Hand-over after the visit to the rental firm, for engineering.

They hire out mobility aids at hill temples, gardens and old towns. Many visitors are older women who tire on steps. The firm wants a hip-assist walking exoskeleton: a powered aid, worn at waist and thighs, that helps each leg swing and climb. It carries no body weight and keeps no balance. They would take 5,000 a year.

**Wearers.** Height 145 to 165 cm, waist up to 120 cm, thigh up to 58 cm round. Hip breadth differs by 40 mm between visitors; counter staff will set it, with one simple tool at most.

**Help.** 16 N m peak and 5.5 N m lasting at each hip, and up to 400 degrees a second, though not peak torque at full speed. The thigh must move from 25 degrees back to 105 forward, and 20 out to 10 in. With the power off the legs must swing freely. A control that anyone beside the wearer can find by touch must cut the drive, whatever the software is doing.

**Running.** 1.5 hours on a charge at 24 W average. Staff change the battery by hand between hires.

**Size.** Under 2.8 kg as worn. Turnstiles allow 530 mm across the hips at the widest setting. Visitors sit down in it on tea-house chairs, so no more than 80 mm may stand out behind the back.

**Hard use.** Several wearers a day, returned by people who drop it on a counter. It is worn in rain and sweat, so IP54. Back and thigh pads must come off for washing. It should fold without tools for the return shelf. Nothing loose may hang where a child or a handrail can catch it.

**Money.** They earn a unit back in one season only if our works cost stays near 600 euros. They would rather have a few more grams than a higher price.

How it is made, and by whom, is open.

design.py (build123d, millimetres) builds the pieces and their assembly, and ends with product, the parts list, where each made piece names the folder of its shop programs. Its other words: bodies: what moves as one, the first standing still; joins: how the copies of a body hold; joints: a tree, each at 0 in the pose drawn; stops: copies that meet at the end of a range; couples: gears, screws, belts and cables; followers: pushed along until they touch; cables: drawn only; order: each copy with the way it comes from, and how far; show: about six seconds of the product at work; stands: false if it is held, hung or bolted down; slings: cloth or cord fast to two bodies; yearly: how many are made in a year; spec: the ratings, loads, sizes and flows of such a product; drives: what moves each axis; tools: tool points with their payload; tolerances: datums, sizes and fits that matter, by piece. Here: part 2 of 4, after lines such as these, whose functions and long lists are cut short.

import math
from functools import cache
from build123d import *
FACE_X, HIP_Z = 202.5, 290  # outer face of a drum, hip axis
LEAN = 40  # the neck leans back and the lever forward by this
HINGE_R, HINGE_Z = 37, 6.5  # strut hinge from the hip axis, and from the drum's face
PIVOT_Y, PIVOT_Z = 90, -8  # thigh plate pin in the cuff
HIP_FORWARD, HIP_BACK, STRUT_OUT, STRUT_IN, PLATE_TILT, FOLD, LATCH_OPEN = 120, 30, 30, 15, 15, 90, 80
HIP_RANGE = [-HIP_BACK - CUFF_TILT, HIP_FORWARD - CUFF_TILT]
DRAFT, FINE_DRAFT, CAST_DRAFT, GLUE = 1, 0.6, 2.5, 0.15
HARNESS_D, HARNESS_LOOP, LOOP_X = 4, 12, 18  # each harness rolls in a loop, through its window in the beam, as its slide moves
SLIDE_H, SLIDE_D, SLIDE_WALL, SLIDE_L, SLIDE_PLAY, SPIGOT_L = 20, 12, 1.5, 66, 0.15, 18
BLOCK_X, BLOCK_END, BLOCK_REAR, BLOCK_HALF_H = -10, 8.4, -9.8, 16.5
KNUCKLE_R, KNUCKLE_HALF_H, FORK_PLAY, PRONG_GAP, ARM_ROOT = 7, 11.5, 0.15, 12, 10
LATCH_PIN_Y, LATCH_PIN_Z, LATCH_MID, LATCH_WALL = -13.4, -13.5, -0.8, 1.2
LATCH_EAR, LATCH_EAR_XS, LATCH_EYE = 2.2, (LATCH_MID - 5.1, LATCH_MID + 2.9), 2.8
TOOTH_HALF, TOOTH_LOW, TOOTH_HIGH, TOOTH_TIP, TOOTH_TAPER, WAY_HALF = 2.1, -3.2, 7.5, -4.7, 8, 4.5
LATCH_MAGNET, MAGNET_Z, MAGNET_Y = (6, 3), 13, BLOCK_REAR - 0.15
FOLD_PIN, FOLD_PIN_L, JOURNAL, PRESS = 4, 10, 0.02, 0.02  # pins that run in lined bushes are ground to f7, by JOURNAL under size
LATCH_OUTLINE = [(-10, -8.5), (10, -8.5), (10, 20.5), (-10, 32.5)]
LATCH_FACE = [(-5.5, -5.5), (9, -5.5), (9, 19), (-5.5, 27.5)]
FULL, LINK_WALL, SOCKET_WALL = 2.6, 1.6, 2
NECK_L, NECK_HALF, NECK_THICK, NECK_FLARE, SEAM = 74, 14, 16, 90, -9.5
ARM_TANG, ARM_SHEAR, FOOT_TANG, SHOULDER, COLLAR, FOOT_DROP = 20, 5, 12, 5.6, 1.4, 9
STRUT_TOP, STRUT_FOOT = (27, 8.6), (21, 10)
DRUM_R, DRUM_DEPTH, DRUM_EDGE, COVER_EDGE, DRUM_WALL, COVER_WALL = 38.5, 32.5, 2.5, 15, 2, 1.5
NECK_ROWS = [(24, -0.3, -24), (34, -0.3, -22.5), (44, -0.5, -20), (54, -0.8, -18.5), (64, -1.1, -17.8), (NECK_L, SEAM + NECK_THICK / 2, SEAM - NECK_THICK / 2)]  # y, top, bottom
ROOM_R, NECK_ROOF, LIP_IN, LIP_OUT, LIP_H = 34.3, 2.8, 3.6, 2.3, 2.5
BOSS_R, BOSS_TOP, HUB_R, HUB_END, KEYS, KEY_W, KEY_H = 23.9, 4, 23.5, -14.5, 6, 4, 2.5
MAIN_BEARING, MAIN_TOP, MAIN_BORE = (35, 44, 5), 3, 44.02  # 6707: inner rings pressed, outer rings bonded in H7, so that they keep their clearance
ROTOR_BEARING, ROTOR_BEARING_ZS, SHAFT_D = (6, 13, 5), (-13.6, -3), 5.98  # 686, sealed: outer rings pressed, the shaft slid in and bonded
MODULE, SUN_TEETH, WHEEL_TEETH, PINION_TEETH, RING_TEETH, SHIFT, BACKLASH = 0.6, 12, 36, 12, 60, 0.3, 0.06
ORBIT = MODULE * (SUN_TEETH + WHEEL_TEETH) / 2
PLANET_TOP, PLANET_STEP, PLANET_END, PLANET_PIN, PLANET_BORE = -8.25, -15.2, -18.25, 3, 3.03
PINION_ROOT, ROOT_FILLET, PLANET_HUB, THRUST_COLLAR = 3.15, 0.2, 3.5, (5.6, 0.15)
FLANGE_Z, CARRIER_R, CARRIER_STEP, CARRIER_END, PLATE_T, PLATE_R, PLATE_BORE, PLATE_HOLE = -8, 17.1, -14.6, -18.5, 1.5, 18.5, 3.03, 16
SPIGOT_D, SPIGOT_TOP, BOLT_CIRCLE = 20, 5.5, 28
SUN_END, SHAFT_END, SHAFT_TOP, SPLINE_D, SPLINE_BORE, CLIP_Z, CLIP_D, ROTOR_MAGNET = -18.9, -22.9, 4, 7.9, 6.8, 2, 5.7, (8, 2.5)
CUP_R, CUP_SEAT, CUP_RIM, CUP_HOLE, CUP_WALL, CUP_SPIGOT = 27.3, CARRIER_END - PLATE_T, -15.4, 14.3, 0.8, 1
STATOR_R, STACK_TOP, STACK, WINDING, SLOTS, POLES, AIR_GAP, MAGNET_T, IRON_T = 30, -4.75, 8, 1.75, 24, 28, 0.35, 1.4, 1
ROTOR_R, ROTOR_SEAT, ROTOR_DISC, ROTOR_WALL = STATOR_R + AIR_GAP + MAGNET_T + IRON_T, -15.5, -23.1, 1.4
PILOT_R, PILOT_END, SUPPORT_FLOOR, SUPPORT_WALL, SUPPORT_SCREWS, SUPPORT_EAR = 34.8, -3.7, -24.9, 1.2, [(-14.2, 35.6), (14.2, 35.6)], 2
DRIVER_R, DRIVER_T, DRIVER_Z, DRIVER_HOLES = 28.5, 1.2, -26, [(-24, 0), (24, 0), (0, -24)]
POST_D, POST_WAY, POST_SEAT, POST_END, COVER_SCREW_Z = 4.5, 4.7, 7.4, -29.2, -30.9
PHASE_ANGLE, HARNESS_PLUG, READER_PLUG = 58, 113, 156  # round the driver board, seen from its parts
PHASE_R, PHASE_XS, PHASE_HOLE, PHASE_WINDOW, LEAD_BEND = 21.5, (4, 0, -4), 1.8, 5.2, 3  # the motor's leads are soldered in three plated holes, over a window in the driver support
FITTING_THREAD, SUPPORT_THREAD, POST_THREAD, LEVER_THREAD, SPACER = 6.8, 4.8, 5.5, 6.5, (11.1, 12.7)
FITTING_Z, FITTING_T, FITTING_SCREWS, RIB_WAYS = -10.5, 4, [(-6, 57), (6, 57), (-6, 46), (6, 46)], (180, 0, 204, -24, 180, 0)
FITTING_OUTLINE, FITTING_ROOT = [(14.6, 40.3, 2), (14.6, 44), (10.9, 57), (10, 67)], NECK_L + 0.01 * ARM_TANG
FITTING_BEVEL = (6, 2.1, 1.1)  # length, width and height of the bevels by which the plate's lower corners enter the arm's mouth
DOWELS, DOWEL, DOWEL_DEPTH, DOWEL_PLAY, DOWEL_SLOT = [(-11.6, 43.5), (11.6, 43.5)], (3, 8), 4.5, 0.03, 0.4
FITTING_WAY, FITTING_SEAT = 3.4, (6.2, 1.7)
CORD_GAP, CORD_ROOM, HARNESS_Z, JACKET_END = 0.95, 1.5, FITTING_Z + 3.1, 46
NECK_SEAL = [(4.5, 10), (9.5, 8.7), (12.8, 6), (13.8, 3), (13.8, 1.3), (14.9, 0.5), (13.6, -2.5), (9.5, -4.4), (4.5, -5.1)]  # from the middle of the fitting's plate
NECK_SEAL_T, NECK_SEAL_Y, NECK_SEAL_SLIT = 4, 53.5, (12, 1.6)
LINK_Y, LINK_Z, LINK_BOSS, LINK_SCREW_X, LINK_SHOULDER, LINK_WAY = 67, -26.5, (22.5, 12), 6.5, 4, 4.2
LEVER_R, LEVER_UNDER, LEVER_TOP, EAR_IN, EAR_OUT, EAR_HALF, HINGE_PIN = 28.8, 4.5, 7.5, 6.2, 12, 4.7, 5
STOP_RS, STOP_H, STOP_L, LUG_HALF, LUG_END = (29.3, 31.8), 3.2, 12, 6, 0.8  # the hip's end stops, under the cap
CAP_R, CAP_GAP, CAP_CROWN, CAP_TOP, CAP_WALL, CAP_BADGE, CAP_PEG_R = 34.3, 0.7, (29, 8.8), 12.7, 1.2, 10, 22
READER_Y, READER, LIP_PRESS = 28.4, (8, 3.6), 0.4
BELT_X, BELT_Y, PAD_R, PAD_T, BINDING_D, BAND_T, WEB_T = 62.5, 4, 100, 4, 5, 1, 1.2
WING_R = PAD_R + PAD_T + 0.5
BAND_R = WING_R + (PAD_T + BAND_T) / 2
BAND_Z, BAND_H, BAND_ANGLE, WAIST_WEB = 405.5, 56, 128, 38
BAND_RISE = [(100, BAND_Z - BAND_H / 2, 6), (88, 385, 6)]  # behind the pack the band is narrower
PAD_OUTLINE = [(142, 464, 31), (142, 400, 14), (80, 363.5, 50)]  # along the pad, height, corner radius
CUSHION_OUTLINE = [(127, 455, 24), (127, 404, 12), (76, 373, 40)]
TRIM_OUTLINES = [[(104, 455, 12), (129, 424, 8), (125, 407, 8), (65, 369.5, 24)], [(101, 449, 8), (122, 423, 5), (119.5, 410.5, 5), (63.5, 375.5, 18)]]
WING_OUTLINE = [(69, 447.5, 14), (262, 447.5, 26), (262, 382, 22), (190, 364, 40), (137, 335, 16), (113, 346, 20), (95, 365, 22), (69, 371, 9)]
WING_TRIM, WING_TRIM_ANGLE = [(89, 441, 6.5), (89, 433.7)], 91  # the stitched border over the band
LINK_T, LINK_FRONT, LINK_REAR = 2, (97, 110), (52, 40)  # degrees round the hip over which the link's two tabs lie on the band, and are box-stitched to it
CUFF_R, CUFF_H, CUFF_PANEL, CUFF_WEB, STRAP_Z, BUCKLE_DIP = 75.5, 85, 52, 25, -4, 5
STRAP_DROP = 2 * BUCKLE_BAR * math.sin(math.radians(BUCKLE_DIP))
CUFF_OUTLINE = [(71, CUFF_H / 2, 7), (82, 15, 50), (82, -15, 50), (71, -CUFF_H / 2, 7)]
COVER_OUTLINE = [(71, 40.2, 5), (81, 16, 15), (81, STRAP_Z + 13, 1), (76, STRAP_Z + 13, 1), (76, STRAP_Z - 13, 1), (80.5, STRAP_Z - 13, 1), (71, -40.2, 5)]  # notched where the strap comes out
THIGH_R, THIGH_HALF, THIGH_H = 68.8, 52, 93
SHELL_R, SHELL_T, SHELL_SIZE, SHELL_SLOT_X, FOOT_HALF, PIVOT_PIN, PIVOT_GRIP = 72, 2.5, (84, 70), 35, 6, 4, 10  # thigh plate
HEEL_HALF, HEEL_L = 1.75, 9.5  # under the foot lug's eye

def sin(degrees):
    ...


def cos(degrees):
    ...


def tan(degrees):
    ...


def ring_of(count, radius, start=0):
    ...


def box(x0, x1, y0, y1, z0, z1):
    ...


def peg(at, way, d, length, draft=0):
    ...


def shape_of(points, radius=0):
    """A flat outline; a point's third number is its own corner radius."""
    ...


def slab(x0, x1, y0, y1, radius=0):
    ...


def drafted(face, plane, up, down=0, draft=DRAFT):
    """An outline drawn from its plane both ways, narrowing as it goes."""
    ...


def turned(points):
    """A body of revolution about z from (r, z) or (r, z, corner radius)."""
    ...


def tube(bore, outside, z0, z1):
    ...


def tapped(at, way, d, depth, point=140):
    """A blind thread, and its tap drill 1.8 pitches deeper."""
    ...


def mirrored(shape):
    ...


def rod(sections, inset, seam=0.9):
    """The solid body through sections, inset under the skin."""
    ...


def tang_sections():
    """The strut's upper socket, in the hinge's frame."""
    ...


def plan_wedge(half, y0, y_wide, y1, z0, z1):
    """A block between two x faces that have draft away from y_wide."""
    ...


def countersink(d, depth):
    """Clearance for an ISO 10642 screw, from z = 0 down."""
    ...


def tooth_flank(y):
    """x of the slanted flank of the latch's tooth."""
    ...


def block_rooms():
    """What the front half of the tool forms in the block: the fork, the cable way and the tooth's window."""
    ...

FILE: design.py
def make_fold_block(hand=1, moulded=False):
    with BuildPart() as block:
        add(drafted(slab(BLOCK_X, BLOCK_END, -BLOCK_HALF_H, BLOCK_HALF_H, 1.5), Plane.XZ, -BLOCK_REAR, KNUCKLE_R + 0.4, FINE_DRAFT))
        with BuildSketch(Plane.XY.offset(-20)):  # the fork's plates are round where the arm swings past
            with Locations((10, 10)):
                Rectangle(20, 20)
            Circle(BLOCK_END - 0.2, mode=Mode.SUBTRACT)
        extrude(amount=40, mode=Mode.SUBTRACT)
        half_h, half_d = SLIDE_H / 2 - SLIDE_WALL - 0.05, SLIDE_D / 2 - SLIDE_WALL - 0.05
        add(drafted(slab(BLOCK_X - SPIGOT_L, BLOCK_X + 1, -half_h, half_h), Plane.XZ, half_d, half_d, FINE_DRAFT))
        add(block_rooms(), mode=Mode.SUBTRACT)
        add(latch_seat())
        if not moulded:
            add([peg((0, 0, -20), (0, 0, 1), FOLD_PIN - JOURNAL - PRESS, 40), peg((-12, LATCH_PIN_Y, LATCH_PIN_Z), (1, 0, 0), 2.5, 24)], mode=Mode.SUBTRACT)
    return block.part if hand > 0 else mirrored(block.part)


def latch_seat():
    """Two ears for the latch's pin, and the bar that ties them."""
    root = BLOCK_REAR + 2.5
    with BuildPart() as seat:
        with BuildSketch(Plane.YZ.offset(LATCH_MID)):
            add(shape_of([(root, LATCH_PIN_Z + 3.4), (LATCH_PIN_Y - 3.2, LATCH_PIN_Z + 3.2, 3), (LATCH_PIN_Y - 3.2, LATCH_PIN_Z - 2, 2), (LATCH_PIN_Y - 1.5, -23.4, 2.5), (root, -23.6)]))
        extrude(amount=9.1, both=True)
        add(Pos(LATCH_MID, root, 0) * plan_wedge(9, -12, 0, 0, -30, 0), mode=Mode.INTERSECT)
        add(Pos(LATCH_MID, -20, 0) * plan_wedge(5.4, 0, 0, 20 + BLOCK_REAR, -30, 0), mode=Mode.SUBTRACT)
        add(drafted(slab(LATCH_MID - 4.4, LATCH_MID + 4.4, -26, -20.5, 1), Plane.XZ.offset(-root), 8.5, 0, FINE_DRAFT))
    return seat.part


def latch_room():
    with BuildPart() as room:
        sections = []
        for points, y, inset in ((LATCH_FACE, -17 + LATCH_WALL, LATCH_WALL), (LATCH_OUTLINE, -12, LATCH_WALL + 0.35), (LATCH_OUTLINE, 6, LATCH_WALL)):
            with BuildSketch(Plane.XZ.offset(-y), mode=Mode.PRIVATE) as section:
                add(shape_of(points))
                offset(amount=-inset, kind=Kind.INTERSECTION)
            sections.append(section.sketch)
        loft(sections, ruled=True)
    return room.part


def latch_relief():
    return drafted(slab(-14, 14, -12, BLOCK_HALF_H + 0.5), Plane.XZ.offset(-6), 6 - BLOCK_REAR + 0.2)


def make_fold_latch(hand=1, moulded=False):
    def heel(run):  # a flat on each ear, which meets the block when the latch is open
        reach = BLOCK_REAR - LATCH_PIN_Y - 0.02
        return (LATCH_PIN_Y + reach * cos(LATCH_OPEN) + run * sin(LATCH_OPEN), LATCH_PIN_Z - reach * sin(LATCH_OPEN) + run * cos(LATCH_OPEN))

    with BuildPart() as tooth:  # a self-locking wedge between the block's window and the knuckle: it drives the arm against its stop, and leaves no play
        add(drafted(slab(-4, TOOTH_HALF + 0.05, TOOTH_LOW, TOOTH_HIGH, 0.6), Plane.XZ.offset(16), 0, 16 + TOOTH_TIP, FINE_DRAFT))
        extrude(shape_of([(tooth_flank(-17), -17), (tooth_flank(0), 0), (-5, 0), (-5, -17)]), amount=10, both=True, mode=Mode.SUBTRACT)
    with BuildPart() as latch:
        sections = []
        for points, y, inset in ((LATCH_FACE, -17, 0), (LATCH_OUTLINE, -13, 0.33), (LATCH_OUTLINE, 6, 0)):
            with BuildSketch(Plane.XZ.offset(-y), mode=Mode.PRIVATE) as section:
                add(shape_of(points))
                if inset:
                    offset(amount=-inset, kind=Kind.INTERSECTION)
                fillet(section.vertices(), 1.6)
            sections.append(section.sketch)
        loft(sections, ruled=True)
        add([latch_room(), latch_relief()], mode=Mode.SUBTRACT)
        add(tooth.part)
        add(peg((0, -16, MAGNET_Z), (0, 1, 0), LATCH_MAGNET[0] + 2.4, 16 + MAGNET_Y, FINE_DRAFT))  # its magnet draws the wedge home and keeps the latch shut
        add(peg((0, MAGNET_Y, MAGNET_Z), (0, -1, 0), LATCH_MAGNET[0] + 0.15, LATCH_MAGNET[1] + 0.05), mode=Mode.SUBTRACT)
        for x in LATCH_EAR_XS:
            with BuildSketch(Plane.YZ.offset(x)):
                add(shape_of([(LATCH_PIN_Y + 3, -7.2), (LATCH_PIN_Y - 0.6, -7.2), (LATCH_PIN_Y - 3, LATCH_PIN_Z + 1.5, 3), (LATCH_PIN_Y - 3, LATCH_PIN_Z - 3.2, 1), heel(-2), heel(0), (LATCH_PIN_Y + 3, LATCH_PIN_Z - 1.7, 2)]))
            extrude(amount=LATCH_EAR)
        if not moulded:
            add(peg((-12, LATCH_PIN_Y, LATCH_PIN_Z), (1, 0, 0), LATCH_EYE, 24), mode=Mode.SUBTRACT)
    return latch.part if hand > 0 else mirrored(latch.part)


def prong_slot(y0, y1, z, reach=9):
    """The cable way between the two prongs of a tang, with its waist at z."""
    with BuildPart() as slot:
        half = PRONG_GAP / 2
        right = [(half + reach * tan(FINE_DRAFT), z - reach), (half, z), (half + reach * tan(FINE_DRAFT), z + reach)]
        extrude(Plane.XZ.offset(-y1) * shape_of(right + [(-x, h) for x, h in right[::-1]]), amount=y1 - y0)
    return slot.part


def knuckle_rooms():
    """The cable way, the pocket for the latch's tooth, and a relief that blunts the web beside it."""
    way = drafted(slab(-WAY_HALF - 0.15, WAY_HALF + 0.15, -9, ARM_ROOT + 0.1), Plane.XY.offset(10), 0, 14, FINE_DRAFT)
    near, far = -KNUCKLE_R - 1, TOOTH_TIP + 0.6
    pocket = Solid.extrude(Plane.YZ.offset(-TOOTH_HIGH - 1.3) * shape_of([(tooth_flank(near) - 0.01, near), (TOOTH_HALF + 0.2, near), (TOOTH_HALF + 0.2, far), (tooth_flank(far) - 0.01, far)]), (2 * TOOTH_HIGH + 2.6, 0, 0))
    return [way, pocket, *(box(-WAY_HALF, WAY_HALF, y0, y1, -KNUCKLE_R - 1, -4) for y0, y1 in ((-8, -4.7), (tooth_flank(far) - 0.01, TOOTH_HALF + 0.2)))]


def make_arm_knuckle(moulded=False):
    """x along the fold pins, y into the arm."""
    section = lambda y: (Plane((0, y, 0), (1, 0, 0), (0, 1, 0)), 2 * NECK_HALF, 18)
    with BuildPart() as knuckle:
        with BuildSketch(Plane.YZ):
            Circle(KNUCKLE_R)
            with Locations((ARM_ROOT / 2 - 0.5, 0)):
                Rectangle(ARM_ROOT - 1, 2 * KNUCKLE_R)
        extrude(amount=KNUCKLE_HALF_H, both=True)
        add(drafted(slab(-KNUCKLE_HALF_H, KNUCKLE_HALF_H, -10, 12), Plane.XY, 8, 8, FINE_DRAFT), mode=Mode.INTERSECT)
        add(rod([section(ARM_ROOT - 1.3), section(ARM_ROOT - 0.05)], 0))
        add(rod([section(ARM_ROOT - 0.5), section(ARM_ROOT + ARM_TANG)], SOCKET_WALL + GLUE) - prong_slot(ARM_ROOT - 1, 40, 0))
        add(knuckle_rooms(), mode=Mode.SUBTRACT)
        if not moulded:
            add(peg((-13, 0, 0), (1, 0, 0), 5.5, 26), mode=Mode.SUBTRACT)
    return knuckle.part


def fitting_plate():
    return shape_of(both_sides([*FITTING_OUTLINE, (FITTING_OUTLINE[-1][0], FITTING_ROOT)]))


def make_arm_fitting(moulded=False):
    """Bonded in the arm; four screws hold it in the neck, and two dowels take the hip's torque, one in a hole and one in a slot. In the drum's frame."""
    section = lambda k: (Plane((0, NECK_L + ARM_TANG * k, SEAM - ARM_SHEAR * k), (1, 0, 0), (0, 1, 0)), 2 * NECK_HALF, NECK_THICK)
    under, half, (length, width, height) = FITTING_Z - FITTING_T, FITTING_OUTLINE[-1][0], FITTING_BEVEL
    with BuildPart() as fitting:
        with BuildSketch(Plane.XY.offset(under)):
            add(fitting_plate())
        extrude(amount=FITTING_T)
        for s in (1, -1):
            split(bisect_by=Plane((s * half, FITTING_ROOT - length, under), z_dir=(-s / width, -1 / length, 1 / height)))
        add([drafted(slab(s * 3.2, s * 9.9, LINK_Y - 4.5, FITTING_ROOT + 0.1), Plane.XY.offset(FITTING_Z), 3) for s in (1, -1)])
        add(rod([section(0.01), section(1)], SOCKET_WALL + GLUE) - fitting_slot())
        add([peg((x, y, under), (0, 0, 1), d, depth) for x, y in FITTING_SCREWS for d, depth in (FITTING_SEAT, (FITTING_WAY, FITTING_T))], mode=Mode.SUBTRACT)
        if not moulded:
            add([peg((s * LINK_SCREW_X, LINK_Y, under), (0, 0, 1), 3, FITTING_T + 4) for s in (1, -1)], mode=Mode.SUBTRACT)
            with BuildSketch(Plane.XY.offset(under)):
                with Locations(DOWELS[0]):
                    Circle((DOWEL[0] + DOWEL_PLAY) / 2)
                with Locations(DOWELS[1]):
                    SlotCenterToCenter(DOWEL_SLOT, DOWEL[0] + DOWEL_PLAY)
            extrude(amount=FITTING_T, mode=Mode.SUBTRACT)
    return fitting.part


def fitting_slot():
    half, reach = PRONG_GAP / 2, 9
    right = [(half + reach * tan(FINE_DRAFT), -reach), (half, 0), (half + reach * tan(FINE_DRAFT), reach)]
    face = shape_of(right + [(-x, h) for x, h in right[::-1]])
    return Solid.extrude(Plane((0, NECK_L - 0.1 * ARM_TANG, SEAM + 0.1 * ARM_SHEAR), (1, 0, 0), (0, -1, 0)) * face, Vector(0, ARM_TANG, -ARM_SHEAR) * 1.2)


# ---------------------------------------------------------------- hip drive
def neck_half_width(y, inset):
    return NECK_HALF + NECK_FLARE - math.sqrt((NECK_FLARE + inset) ** 2 - (NECK_L - y) ** 2)


def neck(side, inset=0, crown=0):
    """The neck's outer (1) or inner (-1) half, from inside the drum to the arm."""
    wires = []
    for y, top, bottom in NECK_ROWS:
        half, high = neck_half_width(y, inset), abs((top if side > 0 else bottom) - SEAM) - crown
        points = []
        for k in range(17):
            c, s = cos(180 * k / 16), abs(sin(180 * k / 16))
            full = (abs(c) ** FULL + s**FULL) ** (1 / FULL)
            points.append(Vector((half - high * s / full * tan(1.5)) * c / full, y, SEAM + side * high * s / full * (0 < k < 16)))
        wires.append(Wire([Edge.make_spline(points, parameters=list(range(17))), Edge.make_line(points[-1], points[0])]))
    return Solid.make_loft(wires)


def seam_band(outer, inner, z0, z1):
    """A band along the seam of drum and neck, between two insets."""
    with BuildPart() as band:
        for inset, mode in ((outer, Mode.ADD), (inner, Mode.SUBTRACT)):
            with BuildSketch(Plane.XY.offset(z0)):
                with Locations((0, (NECK_L + 24) / 2)):
                    Rectangle(64, NECK_L - 24)
                with Locations((NECK_HALF + NECK_FLARE, NECK_L), (-NECK_HALF - NECK_FLARE, NECK_L)):
                    Circle(NECK_FLARE + inset, mode=Mode.SUBTRACT)
                Circle(DRUM_R - inset)
            extrude(amount=z1 - z0, mode=mode)
    return band.part


@cache
def housing_room():
    with BuildPart() as room:
        add(turned([(0, -DRUM_WALL), (ROOM_R, -DRUM_WALL, 1.2), (ROOM_R + 0.4, SEAM), (0, SEAM)]))
        add(neck(1, LIP_IN + 0.1, NECK_ROOF))
        add(drafted(slab(-10.5, 10.5, 28, 38.5, 4), Plane.XY.offset(SEAM), -SEAM - DRUM_WALL - 0.1, 0, 2.5))  # the leads pass the rotor's rim here
    return room.part


def make_lip_seal():
    """At its free size: it is stretched over the boss, and the lever bends its lip down."""
    r, bore, tip = BOSS_R - 0.05, BOSS_R - 0.35, LEVER_UNDER + LIP_PRESS
    return turned([(bore, 0), (r + 2, 0), (r + 2, 1), (r + 1.2, 2.4), (r + 0.9, 2.8), (r + 1.9, tip - 0.3), (r + 1.3, tip), (r, 3), (bore, 2.7)])


def reader_window():
    return box(-READER[0] / 2 - 0.1, READER[0] / 2 + 0.1, READER_Y - READER[1] / 2 - 0.1, READER_Y + READER[1] / 2 + 0.1, -DRUM_WALL, 0)


def hip_stops():
    """Two lugs that the lever's lug meets: whatever the controller does, the hip can't be driven past the wearer's own range."""
    inner, outer = STOP_RS
    lean = STOP_H * tan(CAST_DRAFT)
    ring = turned([(inner, 0), (outer, 0), (outer - lean, STOP_H), (inner + lean, STOP_H)])
    return [ring & Rot(0, 0, angle) * drafted(slab(s * (LUG_HALF - 0.05), s * (LUG_HALF + STOP_L), -40, -20), Plane.XY, STOP_H, 0, CAST_DRAFT) for s, angle in zip((-1, 1), HIP_RANGE)]


def make_actuator_housing(hand=1, cast=False):
    """Right and left differ only in the stops. cast: before its seats are bored and its holes tapped."""
    bore, stock = MAIN_BORE / 2, 0.3 * cast
    with BuildPart() as lip:  # leads in past the seam cord
        add(seam_band(LIP_OUT, LIP_IN, SEAM - LIP_H, SEAM))
        chamfer(lip.edges().group_by(Axis.Z)[0].filter_by(GeomType.CIRCLE), 0.3)
    with BuildPart() as housing:
        add(turned([(0, 0), (DRUM_R + SEAM * tan(1.5), 0, DRUM_EDGE), (DRUM_R, SEAM), (0, SEAM)]))
        add(neck(1))
        add(housing_room(), mode=Mode.SUBTRACT)
        if not cast:
            add(peg((0, 0, SEAM), (0, 0, 1), 2 * PILOT_R, PILOT_END - SEAM), mode=Mode.SUBTRACT)
        add([lip.part, *hip_stops()])
        add(turned([(0, BOSS_TOP), (BOSS_R - 0.1, BOSS_TOP, 0.5), (BOSS_R, -1), (HUB_R + 1.6, -1), (HUB_R + 1.5, STACK_TOP - stock), (HUB_R + 2 * stock, STACK_TOP - stock), (HUB_R + stock, HUB_END - stock), (0, HUB_END - stock)]))
        add(turned([(0, BOSS_TOP), (bore - 1.25, BOSS_TOP), (bore - 1.25, MAIN_TOP - stock), (bore - 2.4 * stock, MAIN_TOP - stock), *([(bore - 0.8 * stock, HUB_END - stock)] if cast else [(bore, HUB_END + 0.3), (bore + 0.3, HUB_END)]), (0, HUB_END - stock)]), mode=Mode.SUBTRACT)
        for places, d, height in ((FITTING_SCREWS, 6.2, 8.3), (DOWELS, 5.8, 7.3), (SUPPORT_SCREWS, 5.2, 7.3)):
            add([peg((x, y, FITTING_Z - stock), (0, 0, 1), d, height + stock, -CAST_DRAFT) for x, y in places])
        for (x, y), way in zip(FITTING_SCREWS + SUPPORT_SCREWS, RIB_WAYS):  # a rib ties each boss to the wall
            add((Pos(x, y, SEAM) * Rot(0, 0, way) * drafted(slab(0, 20, -2, 2), Plane.XY.offset(8), 0, 7.9, CAST_DRAFT)) & neck(1, 1.5, 1))
        add(reader_window(), mode=Mode.SUBTRACT)
        if not cast:
            add([Rot(0, 0, 360 * k / KEYS) * box(bore - 1, HUB_R + 1, -KEY_W / 2, KEY_W / 2, HUB_END, HUB_END + KEY_H) for k in range(KEYS)], mode=Mode.SUBTRACT)
            add([tapped((x, y, FITTING_Z), (0, 0, 1), 3, FITTING_THREAD) for x, y in FITTING_SCREWS], mode=Mode.SUBTRACT)
            add([tapped((x, y, FITTING_Z), (0, 0, 1), 2.5, SUPPORT_THREAD) for x, y in SUPPORT_SCREWS], mode=Mode.SUBTRACT)
            add([peg((x, y, FITTING_Z), (0, 0, 1), DOWEL[0] - PRESS, DOWEL_DEPTH + 1) for x, y in DOWELS], mode=Mode.SUBTRACT)
    return housing.part if hand > 0 else mirrored(housing.part)


SKIRT_R, SKIRT_END = PILOT_R + 0.045, PILOT_END - 0.2


def support_room():
    floor = SUPPORT_FLOOR + SUPPORT_WALL
    return turned([(0, SKIRT_END), (PILOT_R - 1, SKIRT_END), (ROTOR_R + 0.6, -16.7, 1), (28.6, floor, 1), (0, floor)])

def make_driver_support(cast=False):
    """A cup over the rotor, pressed and screwed into the housing. It keeps the leads off the rotor, and its posts carry the driver board and the cover. cast: before its skirt is milled and its posts are tapped."""
    skirt = [(SKIRT_R + 0.3, SKIRT_END), (SKIRT_R + 0.5, FITTING_Z)] if cast else [(SKIRT_R - 0.2, SKIRT_END), (SKIRT_R, SKIRT_END - 0.2), (SKIRT_R, FITTING_Z)]
    with BuildPart() as support:
        add(turned([(0, SKIRT_END), *skirt, (PILOT_R, FITTING_Z), (PILOT_R - 0.2, -17.1, 2), (29.3, SUPPORT_FLOOR, 2), (0, SUPPORT_FLOOR)]))
        for x, y in SUPPORT_SCREWS:
            with BuildSketch(Plane.XY.offset(FITTING_Z)):
                with Locations((x, y)):
                    SlotCenterToCenter(6, 5.6, rotation=math.degrees(math.atan2(y, x)))
                Circle(math.hypot(x, y), mode=Mode.INTERSECT)
                with Locations((x, y)):
                    Circle(2.8)
                    Circle(1.4, mode=Mode.SUBTRACT)
            extrude(amount=-SUPPORT_EAR)
        add(support_room(), mode=Mode.SUBTRACT)
        for x, y in DRIVER_HOLES:
            add([peg((x, y, SUPPORT_FLOOR), (0, 0, -1), POST_SEAT - 0.4, SUPPORT_FLOOR - DRIVER_Z, CAST_DRAFT), peg((x, y, DRIVER_Z), (0, 0, -1), POST_D, DRIVER_Z - POST_END, DRAFT)])
        add(support_windows(), mode=Mode.SUBTRACT)
        if not cast:
            add([peg((x, y, POST_END), (0, 0, 1), 2.5, 6) for x, y in DRIVER_HOLES], mode=Mode.SUBTRACT)
    return support.part


def support_windows():
    with BuildPart() as slot:  # keeps the metal off the solder joints of the motor's leads
        with BuildSketch(Plane.XY.offset(SUPPORT_FLOOR)):
            with PolarLocations(PHASE_R, 1, 180 - PHASE_ANGLE):
                SlotCenterToCenter(PHASE_XS[0] - PHASE_XS[-1], PHASE_WINDOW, rotation=90)
        extrude(amount=SUPPORT_WALL)
    return [slot.part, *(peg((x, y, SUPPORT_FLOOR), (0, 0, 1), d, SUPPORT_WALL) for places, d in (([(0, 0)], 15), (ring_of(6, 15, 30), 10)) for x, y in places)]


@cache
def cover_room():
    side = LIP_OUT - 0.1
    with BuildPart() as room:
        add(turned([(0, SEAM), (DRUM_R - side, SEAM), (DRUM_R - side - 0.4, COVER_WALL - DRUM_DEPTH, COVER_EDGE - side), (0, COVER_WALL - DRUM_DEPTH)]))
        add(neck(-1, side, 1.9))
    return room.part


def cover_holes():
    """What the outside of the tool forms: the ways of the link's screws, and the seats of the cover's screws."""
    ways = [peg((s * LINK_SCREW_X, LINK_Y, LINK_Z), (0, 0, 1), LINK_WAY + 0.15, FITTING_Z - FITTING_T - LINK_Z, FINE_DRAFT) for s in (1, -1)]
    return ways + [peg((x, y, -DRUM_DEPTH), (0, 0, 1), d, z + DRUM_DEPTH) for x, y in DRIVER_HOLES for d, z in ((5.2, COVER_SCREW_Z), (2.8, POST_END - 0.2))]


def fitting_room():
    with BuildPart() as room:
        with BuildSketch(Plane.XY.offset(SEAM)):
            add(fitting_plate())
            offset(amount=0.3, kind=Kind.INTERSECTION)
        extrude(amount=FITTING_Z - FITTING_T - 0.2 - SEAM, taper=FINE_DRAFT)
    return room.part


def make_inner_cover():
    half_w, half_l, board = LINK_BOSS[0] / 2, LINK_BOSS[1] / 2, DRIVER_Z - DRIVER_T
    with BuildPart() as cover:
        add(turned([(0, SEAM), (DRUM_R, SEAM), (DRUM_R - 0.4, -DRUM_DEPTH, COVER_EDGE), (0, -DRUM_DEPTH)]))
        add(neck(-1))
        add(drafted(slab(-half_w, half_w, LINK_Y - half_l, LINK_Y + half_l, 3), Plane.XY.offset(SEAM - 1), 0, SEAM - 1 - LINK_Z))  # the belt link's seat
        add(drafted(slab(-2, 2, LINK_Y - half_l + 2, LINK_Y + half_l - 2, 1), Plane.XY.offset(LINK_Z), 8), mode=Mode.SUBTRACT)
        add([cover_room(), fitting_room()], mode=Mode.SUBTRACT)
        add([seam_band(LIP_OUT - 0.12, LIP_IN + 1, SEAM - LIP_H - 0.2, SEAM), seam_band(LIP_OUT - CORD_GAP, LIP_IN, SEAM - CORD_ROOM, SEAM)], mode=Mode.SUBTRACT)
        add([peg((s * LINK_SCREW_X, LINK_Y, -17), (0, 0, 1), 7.4, FITTING_Z - FITTING_T + 17, DRAFT) for s in (1, -1)])
        add([peg((x, y, board), (0, 0, -1), POST_SEAT - 0.2, 4, -DRAFT) for x, y in DRIVER_HOLES])  # these clamp the driver board on the support's posts
        add([peg((x, y, board), (0, 0, -1), POST_WAY, board - POST_END + 0.2) for x, y in DRIVER_HOLES], mode=Mode.SUBTRACT)
        add(cover_holes(), mode=Mode.SUBTRACT)
    return cover.part


def make_seam_cord():
    """A 1.2 mm cord, as it lies squeezed by a fifth between the housing's lip and the cover's rebate."""
    return seam_band(LIP_OUT - CORD_GAP, LIP_OUT, SEAM - CORD_ROOM, SEAM - CORD_ROOM + 1.2)


def make_neck_seal():
    """A foam pad, slit for fitting and harness, at its free size: the neck squeezes it by a quarter or more, and it parts the drum from the hollow arm."""
    with BuildPart() as seal:
        extrude(shape_of(both_sides(NECK_SEAL)), amount=NECK_SEAL_T)
        add([box(-NECK_SEAL_SLIT[0], NECK_SEAL_SLIT[0], -NECK_SEAL_SLIT[1], NECK_SEAL_SLIT[1], 0, NECK_SEAL_T), peg((0, HARNESS_Z - FITTING_Z + FITTING_T / 2, 0), (0, 0, 1), HARNESS_D, NECK_SEAL_T)], mode=Mode.SUBTRACT)
    return seal.part


def gear_face(teeth, shift, root, tip, thinner):
    """Involute teeth of 20 degrees, the first on +x."""
    pitch = MODULE * teeth / 2
    base, roll = pitch * cos(20), lambda r: math.tan(a := math.acos(min(pitch * cos(20) / r, 1))) - a
    half = lambda r: (MODULE * (math.pi / 2 + 2 * shift * tan(20)) - thinner) / (2 * pitch) + roll(pitch) - roll(r)
    at = lambda r, a: Vector(r * math.cos(a), r * math.sin(a))
    low = max(root, base)
    radii, edges = [low + (tip - low) * k for k in (0, 0.15, 0.4, 0.7, 1)], []
    for k in range(teeth):
        mid, step = math.tau * k / teeth, math.tau / teeth
        for hand in (-1, 1):
            edges.append(Edge.make_spline([at(r, mid + hand * half(r)) for r in radii]))
            if low > root:
                edges.append(Edge.make_line(at(root, mid + hand * half(low)), at(low, mid + hand * half(low))))
        edges.append(Edge.make_three_point_arc(at(tip, mid - half(tip)), at(tip, mid), at(tip, mid + half(tip))))
        edges.append(Edge.make_three_point_arc(at(root, mid + half(low)), at(root, mid + step / 2), at(root, mid + step - half(low))))
    face = Face(Wire(edges))
    return face if face.normal_at().Z > 0 else -face


def spur(teeth, shift, root=None):
    pitch = MODULE * teeth / 2
    return gear_face(teeth, shift, root or pitch + MODULE * (shift - 1.25), pitch + MODULE * (shift + 1), BACKLASH)


def ring_teeth():
    pitch = MODULE * RING_TEETH / 2
    return gear_face(RING_TEETH, SHIFT, pitch - MODULE / 2, pitch + MODULE * (SHIFT + 1.2), -BACKLASH)


RING_TOP, RING_COLLAR, RING_D = MAIN_TOP - 2 * MAIN_BEARING[2], 1.4, MAIN_BEARING[1] - 0.1


def ring_outline():
    with BuildSketch() as outline:
        Circle(RING_D / 2)
        with PolarLocations(HUB_R - 1.25, KEYS):
            Rectangle(2, KEY_W - 0.1)
    return outline.face()


def ring_recess():
    """Clears the carrier's flange, and leaves a collar that bears on the outer ring of the bearing."""
    return peg((0, 0, RING_TOP), (0, 0, -1), MAIN_BEARING[1] - 3.1, RING_COLLAR, 10)


def make_ring_gear():
    """Floats in its bore until the glue sets, so that the three planets centre it and share the load."""
    with BuildPart() as ring:
        add(peg((0, 0, HUB_END), (0, 0, 1), RING_D, RING_TOP - HUB_END))
        extrude(Plane.XY.offset(HUB_END) * ring_outline(), amount=KEY_H - 0.2)  # keys that take the torque
        extrude(Plane.XY.offset(HUB_END) * ring_teeth(), amount=RING_TOP - HUB_END, mode=Mode.SUBTRACT)
        add(ring_recess(), mode=Mode.SUBTRACT)
    return ring.part


def planet_recess():
    """Lightens the wheel, and holds a store of grease."""
    return turned([(PLANET_HUB, PLANET_END), (8.3, PLANET_END), (8.1, PLANET_END + 1.5, 0.5), (PLANET_HUB + 0.2, PLANET_END + 1.5, 0.5)])


def planet_teeth(teeth, shift, root=None):
    face = spur(teeth, shift, root)
    return face.fillet_2d(ROOT_FILLET, face.vertices().sort_by(lambda v: math.hypot(v.X, v.Y))[: 2 * teeth])


def make_planet(stock=0):
    """Case-hardened, and ground to run in grease straight on its pin, so that the pinion keeps a rim of 1.3 tooth depths. Its collars take the thrust. stock: for grinding."""
    collar = THRUST_COLLAR[1] + stock
    with BuildPart() as planet:
        extrude(Plane.XY.offset(PLANET_END) * planet_teeth(WHEEL_TEETH, -SHIFT), amount=PLANET_STEP - PLANET_END)
        extrude(Plane.XY.offset(PLANET_STEP) * planet_teeth(PINION_TEETH, SHIFT, PINION_ROOT), amount=PLANET_TOP - PLANET_STEP)
        add(planet_recess(), mode=Mode.SUBTRACT)
        add([peg((0, 0, PLANET_TOP), (0, 0, 1), THRUST_COLLAR[0], collar), peg((0, 0, PLANET_END), (0, 0, -1), 2 * PLANET_HUB, collar)])
        add(peg((0, 0, CARRIER_END - 1), (0, 0, 1), PLANET_BORE - 2 * stock, FLANGE_Z - CARRIER_END + 2), mode=Mode.SUBTRACT)
    return planet.part


def make_grease_cup():
    """Bonded flat on the carrier plate, and centred in its bore: it turns with the carrier, 0.9 clear of rotor and windings, and keeps the grease on the gears."""
    floor, inner, spigot, tip = CUP_SEAT - CUP_WALL, CUP_R - 1, PLATE_HOLE / 2 - 0.05, CUP_SEAT + CUP_SPIGOT
    return turned([(CUP_HOLE / 2, floor), (CUP_R - 0.1, floor, 2.2), (CUP_R, CUP_RIM), (inner, CUP_RIM), (inner - 0.1, CUP_SEAT, 1.3), (spigot, CUP_SEAT), (spigot, tip - 0.3), (spigot - 0.3, tip), (CUP_HOLE / 2, tip)])


def make_sun_shaft():
    """The sun's teeth run on, with their tips cut down, as a spline for the rotor."""
    r, tips, top = SHAFT_D / 2, (SPLINE_D + PRESS) / 2, ROTOR_BEARING_ZS[0]
    with BuildPart() as shaft:
        add(turned([(0, SHAFT_TOP), (r - 0.3, SHAFT_TOP), (r, SHAFT_TOP - 0.3), (r, CLIP_Z + 0.8), (CLIP_D / 2, CLIP_Z + 0.8), (CLIP_D / 2, CLIP_Z), (r, CLIP_Z), (r, top), (0, top)]))  # groove for a DIN 471 circlip
        extrude(Plane.XY.offset(SHAFT_END) * spur(SUN_TEETH, SHIFT), amount=top - SHAFT_END)
        add(turned([(tips, SUN_END), (tips, SHAFT_END + 0.3), (tips - 0.3, SHAFT_END), (tips + 1, SHAFT_END), (tips + 1, SUN_END)]), mode=Mode.SUBTRACT)
    return shaft.part


PINS, LEVER_SCREWS = ring_of(3, ORBIT), ring_of(6, BOLT_CIRCLE / 2, 30)
POSTS = [*ring_of(3, ORBIT, 60)[::2], (-ORBIT - 0.8, 0)]  # one screw stands further out, so that the plate goes on one way only
PINION_ROOM, WHEEL_ROOM, POST_IN, POST_SCREW, ROTOR_BORE = 5.2, 11.7, 10.5, 2, ROTOR_BEARING[1] - 0.01


def make_carrier():
    seat, bore, face = MAIN_BEARING[0] / 2, ROTOR_BORE / 2, MAIN_TOP
    with BuildPart() as carrier:
        add(turned([(bore + 0.3, SPIGOT_TOP), (SPIGOT_D / 2 - 0.32, SPIGOT_TOP), (SPIGOT_D / 2 - 0.02, SPIGOT_TOP - 0.3), (SPIGOT_D / 2 - 0.02, face), (seat - 0.4, face), (seat, face - 0.4), (seat, RING_TOP), (seat + 1.2, RING_TOP), (seat + 1.2, FLANGE_Z), (CARRIER_R, FLANGE_Z), (CARRIER_R, CARRIER_END), (POST_IN, CARRIER_END), (POST_IN, CARRIER_STEP), (bore - 1, CARRIER_STEP), (bore - 1, ROTOR_BEARING_ZS[0]), (bore, ROTOR_BEARING_ZS[0]), (bore, SPIGOT_TOP - 0.3)]))
        add([peg((x, y, FLANGE_Z), (0, 0, -1), 2 * PINION_ROOM, 12) for x, y in PINS], mode=Mode.SUBTRACT)
        add([Rot(0, 0, 120 * k) * box(ORBIT, CARRIER_R + 1, -5, 5, CARRIER_END, FLANGE_Z) for k in range(3)], mode=Mode.SUBTRACT)
        add([peg((x, y, CARRIER_STEP), (0, 0, -1), 2 * WHEEL_ROOM, 5) for x, y in PINS], mode=Mode.SUBTRACT)
        add([peg((x, y, face), (0, 0, -1), PLANET_PIN - 0.02, face - FLANGE_Z) for x, y in PINS], mode=Mode.SUBTRACT)
        add([tapped((x, y, CARRIER_END), (0, 0, 1), POST_SCREW, POST_THREAD) for x, y in POSTS], mode=Mode.SUBTRACT)
        add([tapped((x, y, face), (0, 0, -1), 3, LEVER_THREAD) for x, y in LEVER_SCREWS], mode=Mode.SUBTRACT)
    return carrier.part


def make_carrier_plate():
    """Its pin holes are reamed while it is screwed on its carrier, by a reamer whose pilot runs in the carrier's holes; the two stay a pair."""
    with BuildPart() as plate:
        with BuildSketch():
            Circle(PLATE_R)
            Circle(PLATE_HOLE / 2, mode=Mode.SUBTRACT)
            with Locations(*PINS):
                Circle(PLATE_BORE / 2, mode=Mode.SUBTRACT)
        extrude(amount=PLATE_T)
        add([Plane((x, y, 0), z_dir=(0, 0, -1)) * countersink(POST_SCREW, PLATE_T) for x, y in POSTS], mode=Mode.SUBTRACT)
    return plate.part


SPACER_L = ROTOR_BEARING_ZS[1] - ROTOR_BEARING_ZS[0] - ROTOR_BEARING[2]


def make_bearing_spacer():
    return tube(*SPACER, 0, SPACER_L)


def rotor_vents():
    return [peg((x, y, ROTOR_DISC), (0, 0, 1), 11, ROTOR_WALL) for x, y in ring_of(6, 17.5)]


def hub_spline():
    """Presses on the tips of the shaft's teeth, which centre it; their flanks drive it."""
    return gear_face(SUN_TEETH, SHIFT, SPLINE_BORE / 2, SPLINE_D / 2, BACKLASH - 0.04)


def make_rotor_hub(cast=False):
    """cast: before it is turned and broached."""
    stock, seat, inside = 0.35 * cast, ROTOR_R - IRON_T - 0.02, ROTOR_DISC + ROTOR_WALL
    with BuildPart() as hub:
        add(turned([(0, SUN_END + stock), (6.2, SUN_END + stock), (6.35, inside, 0.8), (27.5, inside, 1), (seat - 1.5, ROTOR_SEAT - 1.5, 1), (seat - 1.3, ROTOR_SEAT + 2.2), (seat + stock, ROTOR_SEAT + 2.2), (seat + stock, ROTOR_SEAT + stock), (ROTOR_R, ROTOR_SEAT + stock), (ROTOR_R - 0.05, ROTOR_SEAT - 0.9), (28.3, ROTOR_DISC, 2), (6.35, ROTOR_DISC, 0.4), (6.2, ROTOR_DISC - 1.3), (0, ROTOR_DISC - 1.3)]))
        add(rotor_vents(), mode=Mode.SUBTRACT)
        add(peg((0, 0, SHAFT_END), (0, 0, -1), ROTOR_MAGNET[0] + 0.1, 3), mode=Mode.SUBTRACT)  # the encoder magnet's seat
        if not cast:
            extrude(Plane.XY.offset(SHAFT_END) * hub_spline(), amount=SUN_END - SHAFT_END, mode=Mode.SUBTRACT)
    return hub.part


def make_stator_stack():
    with BuildPart() as stack:
        with BuildSketch(Plane.XY.offset(STACK_TOP - STACK)):
            Circle(STATOR_R)
            Circle(STATOR_R - 0.6, mode=Mode.SUBTRACT)
            with PolarLocations(STATOR_R, SLOTS, 180 / SLOTS):
                Rectangle(3, 1.8, mode=Mode.SUBTRACT)
            with PolarLocations(STATOR_R - 3.3, SLOTS):
                Rectangle(6, 2.6)
            Circle(HUB_R + 1.7)
            Circle(HUB_R + 0.02, mode=Mode.SUBTRACT)
        extrude(amount=STACK)
    return stack.part


def make_stator_windings():
    low, high = STACK_TOP - STACK, STACK_TOP
    with BuildPart() as windings:
        add(turned([(HUB_R + 1.85, low - WINDING, 1.2), (STATOR_R - 0.75, low - WINDING, 1.2), (STATOR_R - 0.75, high + WINDING, 1.2), (HUB_R + 1.85, high + WINDING, 1.2)]))
        with PolarLocations(STATOR_R - 3.3, SLOTS):
            with Locations((0, 0, (low + high) / 2)):
                Box(7, 2.6, STACK, mode=Mode.SUBTRACT)
    return windings.part


def make_magnet_ring():
    with BuildPart() as ring:
        with BuildSketch(Plane.XY.offset(STACK_TOP - STACK)):
            Circle(ROTOR_R - IRON_T / 2)
            Circle(STATOR_R + AIR_GAP, mode=Mode.SUBTRACT)
            with PolarLocations(STATOR_R + 1, POLES):
                Rectangle(5, 1.2, mode=Mode.SUBTRACT)
        extrude(amount=STACK)
        add(tube(2 * (ROTOR_R - IRON_T), 2 * ROTOR_R, ROTOR_SEAT, STACK_TOP + 0.25))
    return ring.part


def make_driver_board():
    """Its parts and plugs face away from the rotor, in reach until the cover goes on."""
    with BuildPart() as board:
        with BuildSketch():
            Circle(DRIVER_R)
            with Locations(*DRIVER_HOLES):
                Circle(POST_WAY / 2, mode=Mode.SUBTRACT)
            with Locations(*[Rot(0, 0, PHASE_ANGLE - 90) * Pos(x, PHASE_R) for x in PHASE_XS]):
                Circle(PHASE_HOLE / 2, mode=Mode.SUBTRACT)
        extrude(amount=DRIVER_T)
    return board.part


def make_output_lever(moulded=False):
    """moulded: before the fork is drilled, and it and the pilot are ground."""
    def stop(angle, lever):  # a corner of the fork that the collar of the strut's lug meets
        return (-HINGE_R - (SHOULDER - 0.04) * cos(angle) + lever * sin(angle), HINGE_Z + (SHOULDER - 0.04) * sin(angle) + lever * cos(angle))

    root = SHOULDER - HINGE_R - 0.4
    with BuildPart() as fork:
        with BuildSketch(Plane.YZ):
            with BuildLine():
                outer, inner, tip = stop(STRUT_OUT, 2.2), stop(-STRUT_IN, -3.3), (-HINGE_R - 5.15, HINGE_Z)
                Polyline(outer, (outer[0] + 1.5, HINGE_Z + EAR_HALF), (root - 1, HINGE_Z + EAR_HALF - 0.2), (root, 9.3), (-27, 9.3), (-21, LEVER_TOP - 0.2), (-21, LEVER_UNDER + 0.2), (root + 0.5, LEVER_UNDER + 0.2), (root - 1, HINGE_Z - EAR_HALF), (inner[0] + 1.5, HINGE_Z - EAR_HALF), inner)
                TangentArc(tip, outer, tangent=(0, 1))
                TangentArc(tip, inner, tangent=(0, -1))
            make_face()
        extrude(amount=EAR_OUT + 1, both=True)
        add(drafted(shape_of([(-EAR_OUT, -15), (-EAR_OUT, -46), (-EAR_IN, -46), (-EAR_IN, root), (EAR_IN, root), (EAR_IN, -46), (EAR_OUT, -46), (EAR_OUT, -15)]), Plane.XY.offset(HINGE_Z), 6, 6, FINE_DRAFT), mode=Mode.INTERSECT)
    with BuildPart() as lever:
        bore = SPIGOT_D / 2 - 0.2 * moulded
        add(turned([(bore, MAIN_TOP), (18.7, MAIN_TOP), (18.8, LEVER_UNDER), (LEVER_R, LEVER_UNDER), (LEVER_R, HINGE_Z), (19.5, HINGE_Z), (18.7, LEVER_TOP), (bore + 0.1 * moulded, LEVER_TOP)]))
        add(fork.part)
        add(drafted(slab(-LUG_HALF, LUG_HALF, root + 0.05, -27), Plane.XY.offset(LEVER_UNDER + 0.3), 0, LEVER_UNDER + 0.3 - LUG_END, FINE_DRAFT) - peg((0, 0, 0), (0, 0, 1), 2 * STOP_RS[0], 5, DRAFT))  # meets the housing's stops
        add(lever_holes(), mode=Mode.SUBTRACT)
        if not moulded:
            add(peg((-15, -HINGE_R, HINGE_Z), (1, 0, 0), 7, 30), mode=Mode.SUBTRACT)
    return lever.part


CAP_PEGS = ring_of(3, CAP_PEG_R, 90)


def lever_holes():
    return [Pos(x, y, LEVER_TOP) * countersink(3, LEVER_TOP - MAIN_TOP) for x, y in LEVER_SCREWS] + [peg((x, y, LEVER_UNDER), (0, 0, 1), 2.3, HINGE_Z - LEVER_UNDER) for x, y in CAP_PEGS]


def cap_dome(inset):
    r, z = CAP_CROWN
    with BuildPart() as dome:
        with BuildSketch(Plane.XZ):
            with BuildLine():
                crown = (r - inset / 2, z - inset * 0.9)
                ThreePointArc((CAP_R - inset, CAP_GAP), (CAP_R - 1.9 - inset * 0.9, 5.2 - inset / 2), crown)
                TangentArc((0, CAP_TOP - inset), crown, tangent=(1, 0))
                Polyline((0, CAP_TOP - inset), (0, CAP_GAP), (CAP_R - inset, CAP_GAP))
            make_face()
        revolve(axis=Axis.Z)
    return dome.part


HOOD_END = SHOULDER - HINGE_R - 0.2


def cap_room():
    prop = turned([(8.75, SPIGOT_TOP + 0.05), (9.8, SPIGOT_TOP + 0.05), (9.9, CAP_TOP), (8.65, CAP_TOP)])  # backs the dome, and shuts off the rotor's bearings
    return cap_dome(CAP_WALL) + drafted(slab(-EAR_OUT - 0.35, EAR_OUT + 0.35, -36, -14), Plane.XY.offset(CAP_GAP), 9.5 - CAP_GAP) - Rot(0, 0, 90) * prop


def make_hip_cap():
    with BuildPart() as hood:  # runs from the dome to the fork
        add(drafted(slab(-EAR_OUT - 1.6, EAR_OUT + 1.6, HOOD_END - 0.15, -10), Plane.XY.offset(CAP_GAP), 10.9 - CAP_GAP))
        fillet(hood.edges().group_by(Axis.Z)[-1].filter_by(Axis.Y), 1.5)
    with BuildPart() as cap:
        add([cap_dome(0), hood.part])
        add(cap_room(), mode=Mode.SUBTRACT)
        add(tube(2 * CAP_BADGE - 1, 2 * CAP_BADGE + 1, CAP_TOP - 0.7, CAP_TOP), mode=Mode.SUBTRACT)  # the ring round the middle
        for x, y in CAP_PEGS:
            add([peg((x, y, HINGE_Z), (0, 0, 1), 3.4, 3.2), peg((x, y, HINGE_Z), (0, 0, -1), 2, 1.8)])
    return cap.part


# ---------------------------------------------------------------- leg
def eye_core(pin):
    """The hole in a lug as it is moulded."""
    return peg((8, 0, 0), (-1, 0, 0), pin - 0.4, 16, FINE_DRAFT)


def make_hinge_lug(hand=1, moulded=False):
    """x along the strut's hinge pin; its tang follows the twist of the strut."""
    sections = tang_sections()
    with BuildPart() as lug:
        with BuildSketch(Plane.YZ):
            Circle(EAR_HALF - 0.2)
            with Locations((-SHOULDER / 2 - 0.1, 0)):
                Rectangle(SHOULDER + 0.2, 2 * EAR_HALF - 2)
        extrude(amount=EAR_IN, both=True)
        add(drafted(slab(0.1 - EAR_IN, EAR_IN - 0.1, -10, 10), Plane.XY, 6, 6, FINE_DRAFT), mode=Mode.INTERSECT)
        add(rod([(Plane((0, -y, 0), (1, 0, 0), (0, -1, 0)), *STRUT_TOP) for y in (SHOULDER, SHOULDER + COLLAR - 0.05)], 0))  # the collar that meets the fork's stops
        add(rod([(sections[0][0].offset(-0.5), *STRUT_TOP), sections[0]], SOCKET_WALL + GLUE))
        add(rod(sections, SOCKET_WALL + GLUE))
        add(eye_core(HINGE_PIN) if moulded else peg((-8, 0, 0), (1, 0, 0), HINGE_PIN - JOURNAL - PRESS, 16), mode=Mode.SUBTRACT)
    return lug.part if hand > 0 else mirrored(lug.part)


def make_foot_lug(moulded=False):
    """x along the thigh plate's pin, z up into the strut."""
    section = lambda z: (Plane((0, 0, z)), *STRUT_FOOT)
    with BuildPart() as lug:
        with BuildSketch(Plane.YZ):
            Circle(4.2)
            with Locations((0, (FOOT_DROP - 1) / 2)):
                Rectangle(4.8, FOOT_DROP - 1)
            with Locations((0, -HEEL_L / 2)):  # the heel that stops the plate
                Rectangle(2 * HEEL_HALF, HEEL_L)
        extrude(amount=FOOT_HALF, both=True)
        add(plan_wedge(FOOT_HALF, -6, 0, 6, -10, 10), mode=Mode.INTERSECT)
        add(rod([section(FOOT_DROP - 1.3), section(FOOT_DROP - 0.05)], 0))
        add(rod([section(FOOT_DROP - 1), section(FOOT_DROP + FOOT_TANG)], SOCKET_WALL + GLUE))
        add(eye_core(PIVOT_PIN) if moulded else peg((-8, 0, 0), (1, 0, 0), PIVOT_PIN + 0.1, 16), mode=Mode.SUBTRACT)
    return lug.part


def plate_slots():
    return [box(s * (SHELL_SLOT_X - 1.7), s * (SHELL_SLOT_X + 1.7), 50, 80, STRAP_Z - STRAP_DROP - CUFF_WEB / 2 - 0.6, STRAP_Z + CUFF_WEB / 2 + 1) for s in (1, -1)]


def make_thigh_plate(moulded=False):
    width, height = SHELL_SIZE
    outside = SHELL_R + SHELL_T
    with BuildPart() as ribs:
        for s in (1, -1):  # ears for the pin
            with BuildPart(mode=Mode.PRIVATE) as ear:
                extrude(Plane.YZ.offset(s * (FOOT_HALF + 2.2)) * shape_of([(SHELL_R - 4, PIVOT_Z - 20), (PIVOT_Y + 4.6, PIVOT_Z - 3.6, 4), (PIVOT_Y + 4.6, PIVOT_Z + 4.2, 4), (PIVOT_Y - 9, PIVOT_Z + 4.6, 6), (SHELL_R - 4, PIVOT_Z + 16)]), amount=3, both=True)
                add(Pos(s * (FOOT_HALF + 2.1), SHELL_R - 4, 0) * plan_wedge(2.2, 0, 0, 30, -40, 40), mode=Mode.INTERSECT)
            add(ear.part)
        for z in (-26, 22):  # ribs across
            add(drafted(slab(-30, 30, z - 1, z + 1), Plane.XZ.offset(-60), 0, 20, FINE_DRAFT) & peg((0, 0, -40), (0, 0, 1), 2 * outside + 4, 80))
        web = drafted(slab(-FOOT_HALF - 1, FOOT_HALF + 1, PIVOT_Z - HEEL_L, PIVOT_Z - HEEL_L + 3), Plane.XZ.offset(-SHELL_R), 0, PIVOT_Y - SHELL_R, FINE_DRAFT)  # between the ears: it meets the lug's heel
        add(web - Pos(0, PIVOT_Y, PIVOT_Z) * Rot(-PLATE_TILT, 0, 0) * box(-10, 10, -HEEL_HALF - 0.02, 10, -15, 0))
    with BuildPart() as plate:
        add(tube(2 * SHELL_R, 2 * outside, -height, height))
        add(tube(2 * THIGH_R + PAD_T, 2 * SHELL_R + 1, -height, height) & plan_wedge(24, 50, 80, 80, -height, height))  # the land for the pad
        add(drafted(slab(-width / 2, width / 2, -height / 2, height / 2, 12), Plane.XZ.offset(-55), 0, 25), mode=Mode.INTERSECT)
        add(ribs.part - peg((0, 0, -50), (0, 0, 1), 2 * SHELL_R + 2, 100))
        add(plate_slots(), mode=Mode.SUBTRACT)
        if not moulded:
            add(peg((-15, PIVOT_Y, PIVOT_Z), (1, 0, 0), PIVOT_PIN + 0.1, 30), mode=Mode.SUBTRACT)
    return plate.part


# ---------------------------------------------------------------- soft goods
def arc(radius, degrees):
    return (radius * math.radians(abs(degrees)), degrees)


def along(track, u, off=0):
    """A point in plan, u along a track and off to its right. A track is (x, y, heading, u there, [(length, turn to the left), ...])."""
    x, y, heading, start, spans = track
    u -= start
    for k, (length, turn) in enumerate(spans):
        run = u if k == len(spans) - 1 else min(u, length)
        part = turn * run / length
        chord = 2 * length / math.radians(turn) * sin(part / 2) if turn else run
        x, y, heading, u = x + chord * cos(heading + part / 2), y + chord * sin(heading + part / 2), heading + part, u - run
        if u <= 0:
            break
    return Vector(x + off * sin(heading), y - off * cos(heading))


def knots(track):
    out = [track[3]]
    for length, _ in track[4]:
        out.append(out[-1] + length)
    return out


def wall_on(track, thick, z0, z1):
    marks, edges = knots(track), []
    for off in (thick / 2, -thick / 2):
        for a, b, (_, turn) in zip(marks, marks[1:], track[4]):
            ends = along(track, a, off), along(track, b, off)
            edges.append(Edge.make_three_point_arc(ends[0], along(track, (a + b) / 2, off), ends[1]) if turn else Edge.make_line(*ends))
    edges += [Edge.make_line(along(track, u, thick / 2), along(track, u, -thick / 2)) for u in (marks[0], marks[-1])]
    return Solid.extrude(Face(Wire(edges)), (0, 0, z1 - z0)).translate((0, 0, z0))


def wrapped(track, edge, out, off):
    """An edge of a flat outline (u, z), moved outward by out and laid on the track."""
    count = max(4, round(edge.length / 5))
    flat = [edge @ (k / count) + (edge % (k / count)).cross(Vector(0, 0, 1)) * out for k in range(count + 1)]
    return Edge.make_spline([along(track, p.X, off) + (0, 0, p.Y) for p in flat], parameters=list(range(count + 1)))


def flat_edges(outline):
    """Counter-clockwise round the outline."""
    edges = shape_of(outline).outer_wire().order_edges()
    turn = sum((e @ 0).cross(e @ 1).Z for e in edges)
    return edges if turn > 0 else [e.reversed() for e in edges]


def panel(track, outline, thick):
    """A die-cut panel as it lies on the body."""
    heights = [p[1] for p in outline]
    knife = Shell([Face.make_surface_from_curves(wrapped(track, e, 0, thick / 2 + 0.5), wrapped(track, e, 0, -thick / 2 - 0.5)) for e in flat_edges(outline)])
    parts = wall_on(track, thick, min(heights) - 3, max(heights) + 3).split(knife, keep=Keep.ALL)
    with BuildPart() as piece:
        add(min((s for p in parts for s in p.solids()), key=lambda s: s.bounding_box().size.Z))
    return piece.part


def binding(track, outline):
    """Tape folded over the edge of a panel; its two ends meet on the longest side."""
    r, half, lap = BINDING_D / 2, PAD_T / 2, -2.2
    back = [(lap, half), (-1.2, r - 0.1), (0, r), (0.7 * r, 0.72 * r), (r, 0), (0.7 * r, -0.72 * r), (0, -r), (-1.2, 0.1 - r), (lap, -half)]
    rim = Wire(flat_edges(outline))
    count, middle = round(rim.length / 4), rim.edges().sort_by(SortBy.LENGTH)[-1] @ 0.5
    seam = min(range(count), key=lambda k: (rim @ (k / count) - middle).length) / count
    frames = []
    for k in range(count + 1):
        t = (seam + k / count * (1 - 0.2 / rim.length)) % 1
        point, out = rim @ t, (rim % t).cross(Vector(0, 0, 1))
        at = along(track, point.X)
        side = along(track, point.X, 1) - at
        frames.append((at + (0, 0, point.Y), Vector(-side.Y * out.X, side.X * out.X, out.Y), side))
    rail = lambda step, off: Edge.make_spline([at + out * step + side * off for at, out, side in frames], parameters=list(range(count + 1)))
    skin = Shell.make_loft([Wire([rail(*p)]) for p in back]).face()
    inside = [rail(*p) for p in (back[0], (0, half), (0, -half), back[-1])]
    ends = [Face(Wire([cap, *(Edge.make_line(a @ t, b @ t) for a, b in zip(inside, inside[1:]))])) for t in (0, 1) for cap in [min(skin.edges().sort_by(SortBy.LENGTH)[:2], key=lambda e: e.distance_to(inside[0] @ t))]]
    with BuildPart() as tape:
        add(Solid(Shell([skin, *ends, *(Face.make_surface_from_curves(a, b) for a, b in zip(inside, inside[1:]))])))
    return tape.part


def track_through(points):
    """A track through corners (x, y, radius)."""
    legs = [Vector(*b[:2]) - Vector(*a[:2]) for a, b in zip(points, points[1:])]
    headings = [math.degrees(math.atan2(leg.Y, leg.X)) for leg in legs]
    turns = [(b - a + 180) % 360 - 180 for a, b in zip(headings, headings[1:])]
    backs = [0, *(p[2] * tan(abs(t) / 2) for p, t in zip(points[1:], turns)), 0]
    spans = []
    for k, leg in enumerate(legs):
        spans += [(leg.length - backs[k] - backs[k + 1], 0)] + ([arc(points[k + 1][2], turns[k])] if k < len(turns) else [])
    return (*points[0][:2], headings[0], 0, [s for s in spans if s[0] > 0.01])


def both_sides(right):
    return right + [(-u, *rest) for u, *rest in right[::-1]]


def back_track(radius, degrees):
    """Across the small of the back, and round each hip by degrees."""
    bend = arc(radius, degrees)
    return (-BELT_X - radius * sin(degrees), -radius * cos(degrees), -degrees, -BELT_X - bend[0], [bend, (2 * BELT_X, 0), bend])


def ring_track(radius, degrees, front=False):
    """Round the back or the front of a thigh."""
    way, bend = -1 if front else 1, arc(radius, 2 * degrees)
    return (-way * radius * sin(degrees), -way * radius * cos(degrees), 180 * front - degrees, -bend[0] / 2, [bend])


def oblong(half, height, radius):
    return both_sides([(half, height / 2, radius), (half, -height / 2, radius)])


LINK_X, LINK_AT_Y = FACE_X + LINK_Z - LINK_T / 2, -LINK_Y * sin(LEAN)
BAND_END = BELT_X + arc(BAND_R, BAND_ANGLE)[0]

PANELS = {  # track, outline, thickness
    "band": (back_track(BAND_R, BAND_ANGLE + 2), both_sides([(BAND_END, BAND_Z + BAND_H / 2), (BAND_END, BAND_Z - BAND_H / 2), *BAND_RISE]), BAND_T),
    "pad": (back_track(PAD_R, 56), both_sides(PAD_OUTLINE), PAD_T),
    "cushion": (back_track(PAD_R - PAD_T / 2 - 3, 52), both_sides(CUSHION_OUTLINE), 6),
    "trim": (back_track(PAD_R + PAD_T / 2 + 0.5, 50), both_sides(TRIM_OUTLINES[0]), 1),
    "wing": ((BELT_X + WING_R * sin(30), -WING_R * cos(30), 30, arc(WING_R, 30)[0], [arc(WING_R, 122)]), WING_OUTLINE, PAD_T),
    "wing trim": (ring_track(WING_R + PAD_T / 2 + 0.5, 52), both_sides(WING_TRIM), 1),
    "cuff": (ring_track(CUFF_R, 70), both_sides(CUFF_OUTLINE), PAD_T),
    "cuff cover": (ring_track(CUFF_R + PAD_T / 2 + 0.25, 68), both_sides(COVER_OUTLINE), 0.5),
    "cuff face": (ring_track(CUFF_R + PAD_T / 2 + 0.75, 50), oblong(CUFF_PANEL, CUFF_H - 4, 3), 0.5),
    "thigh": (ring_track(THIGH_R, 52, True), oblong(THIGH_HALF, THIGH_H, 33), PAD_T),
    "thigh cushion": (ring_track(THIGH_R - PAD_T / 2 - 2, 48, True), oblong(THIGH_HALF - 11, THIGH_H - 20, 20), 4),
}
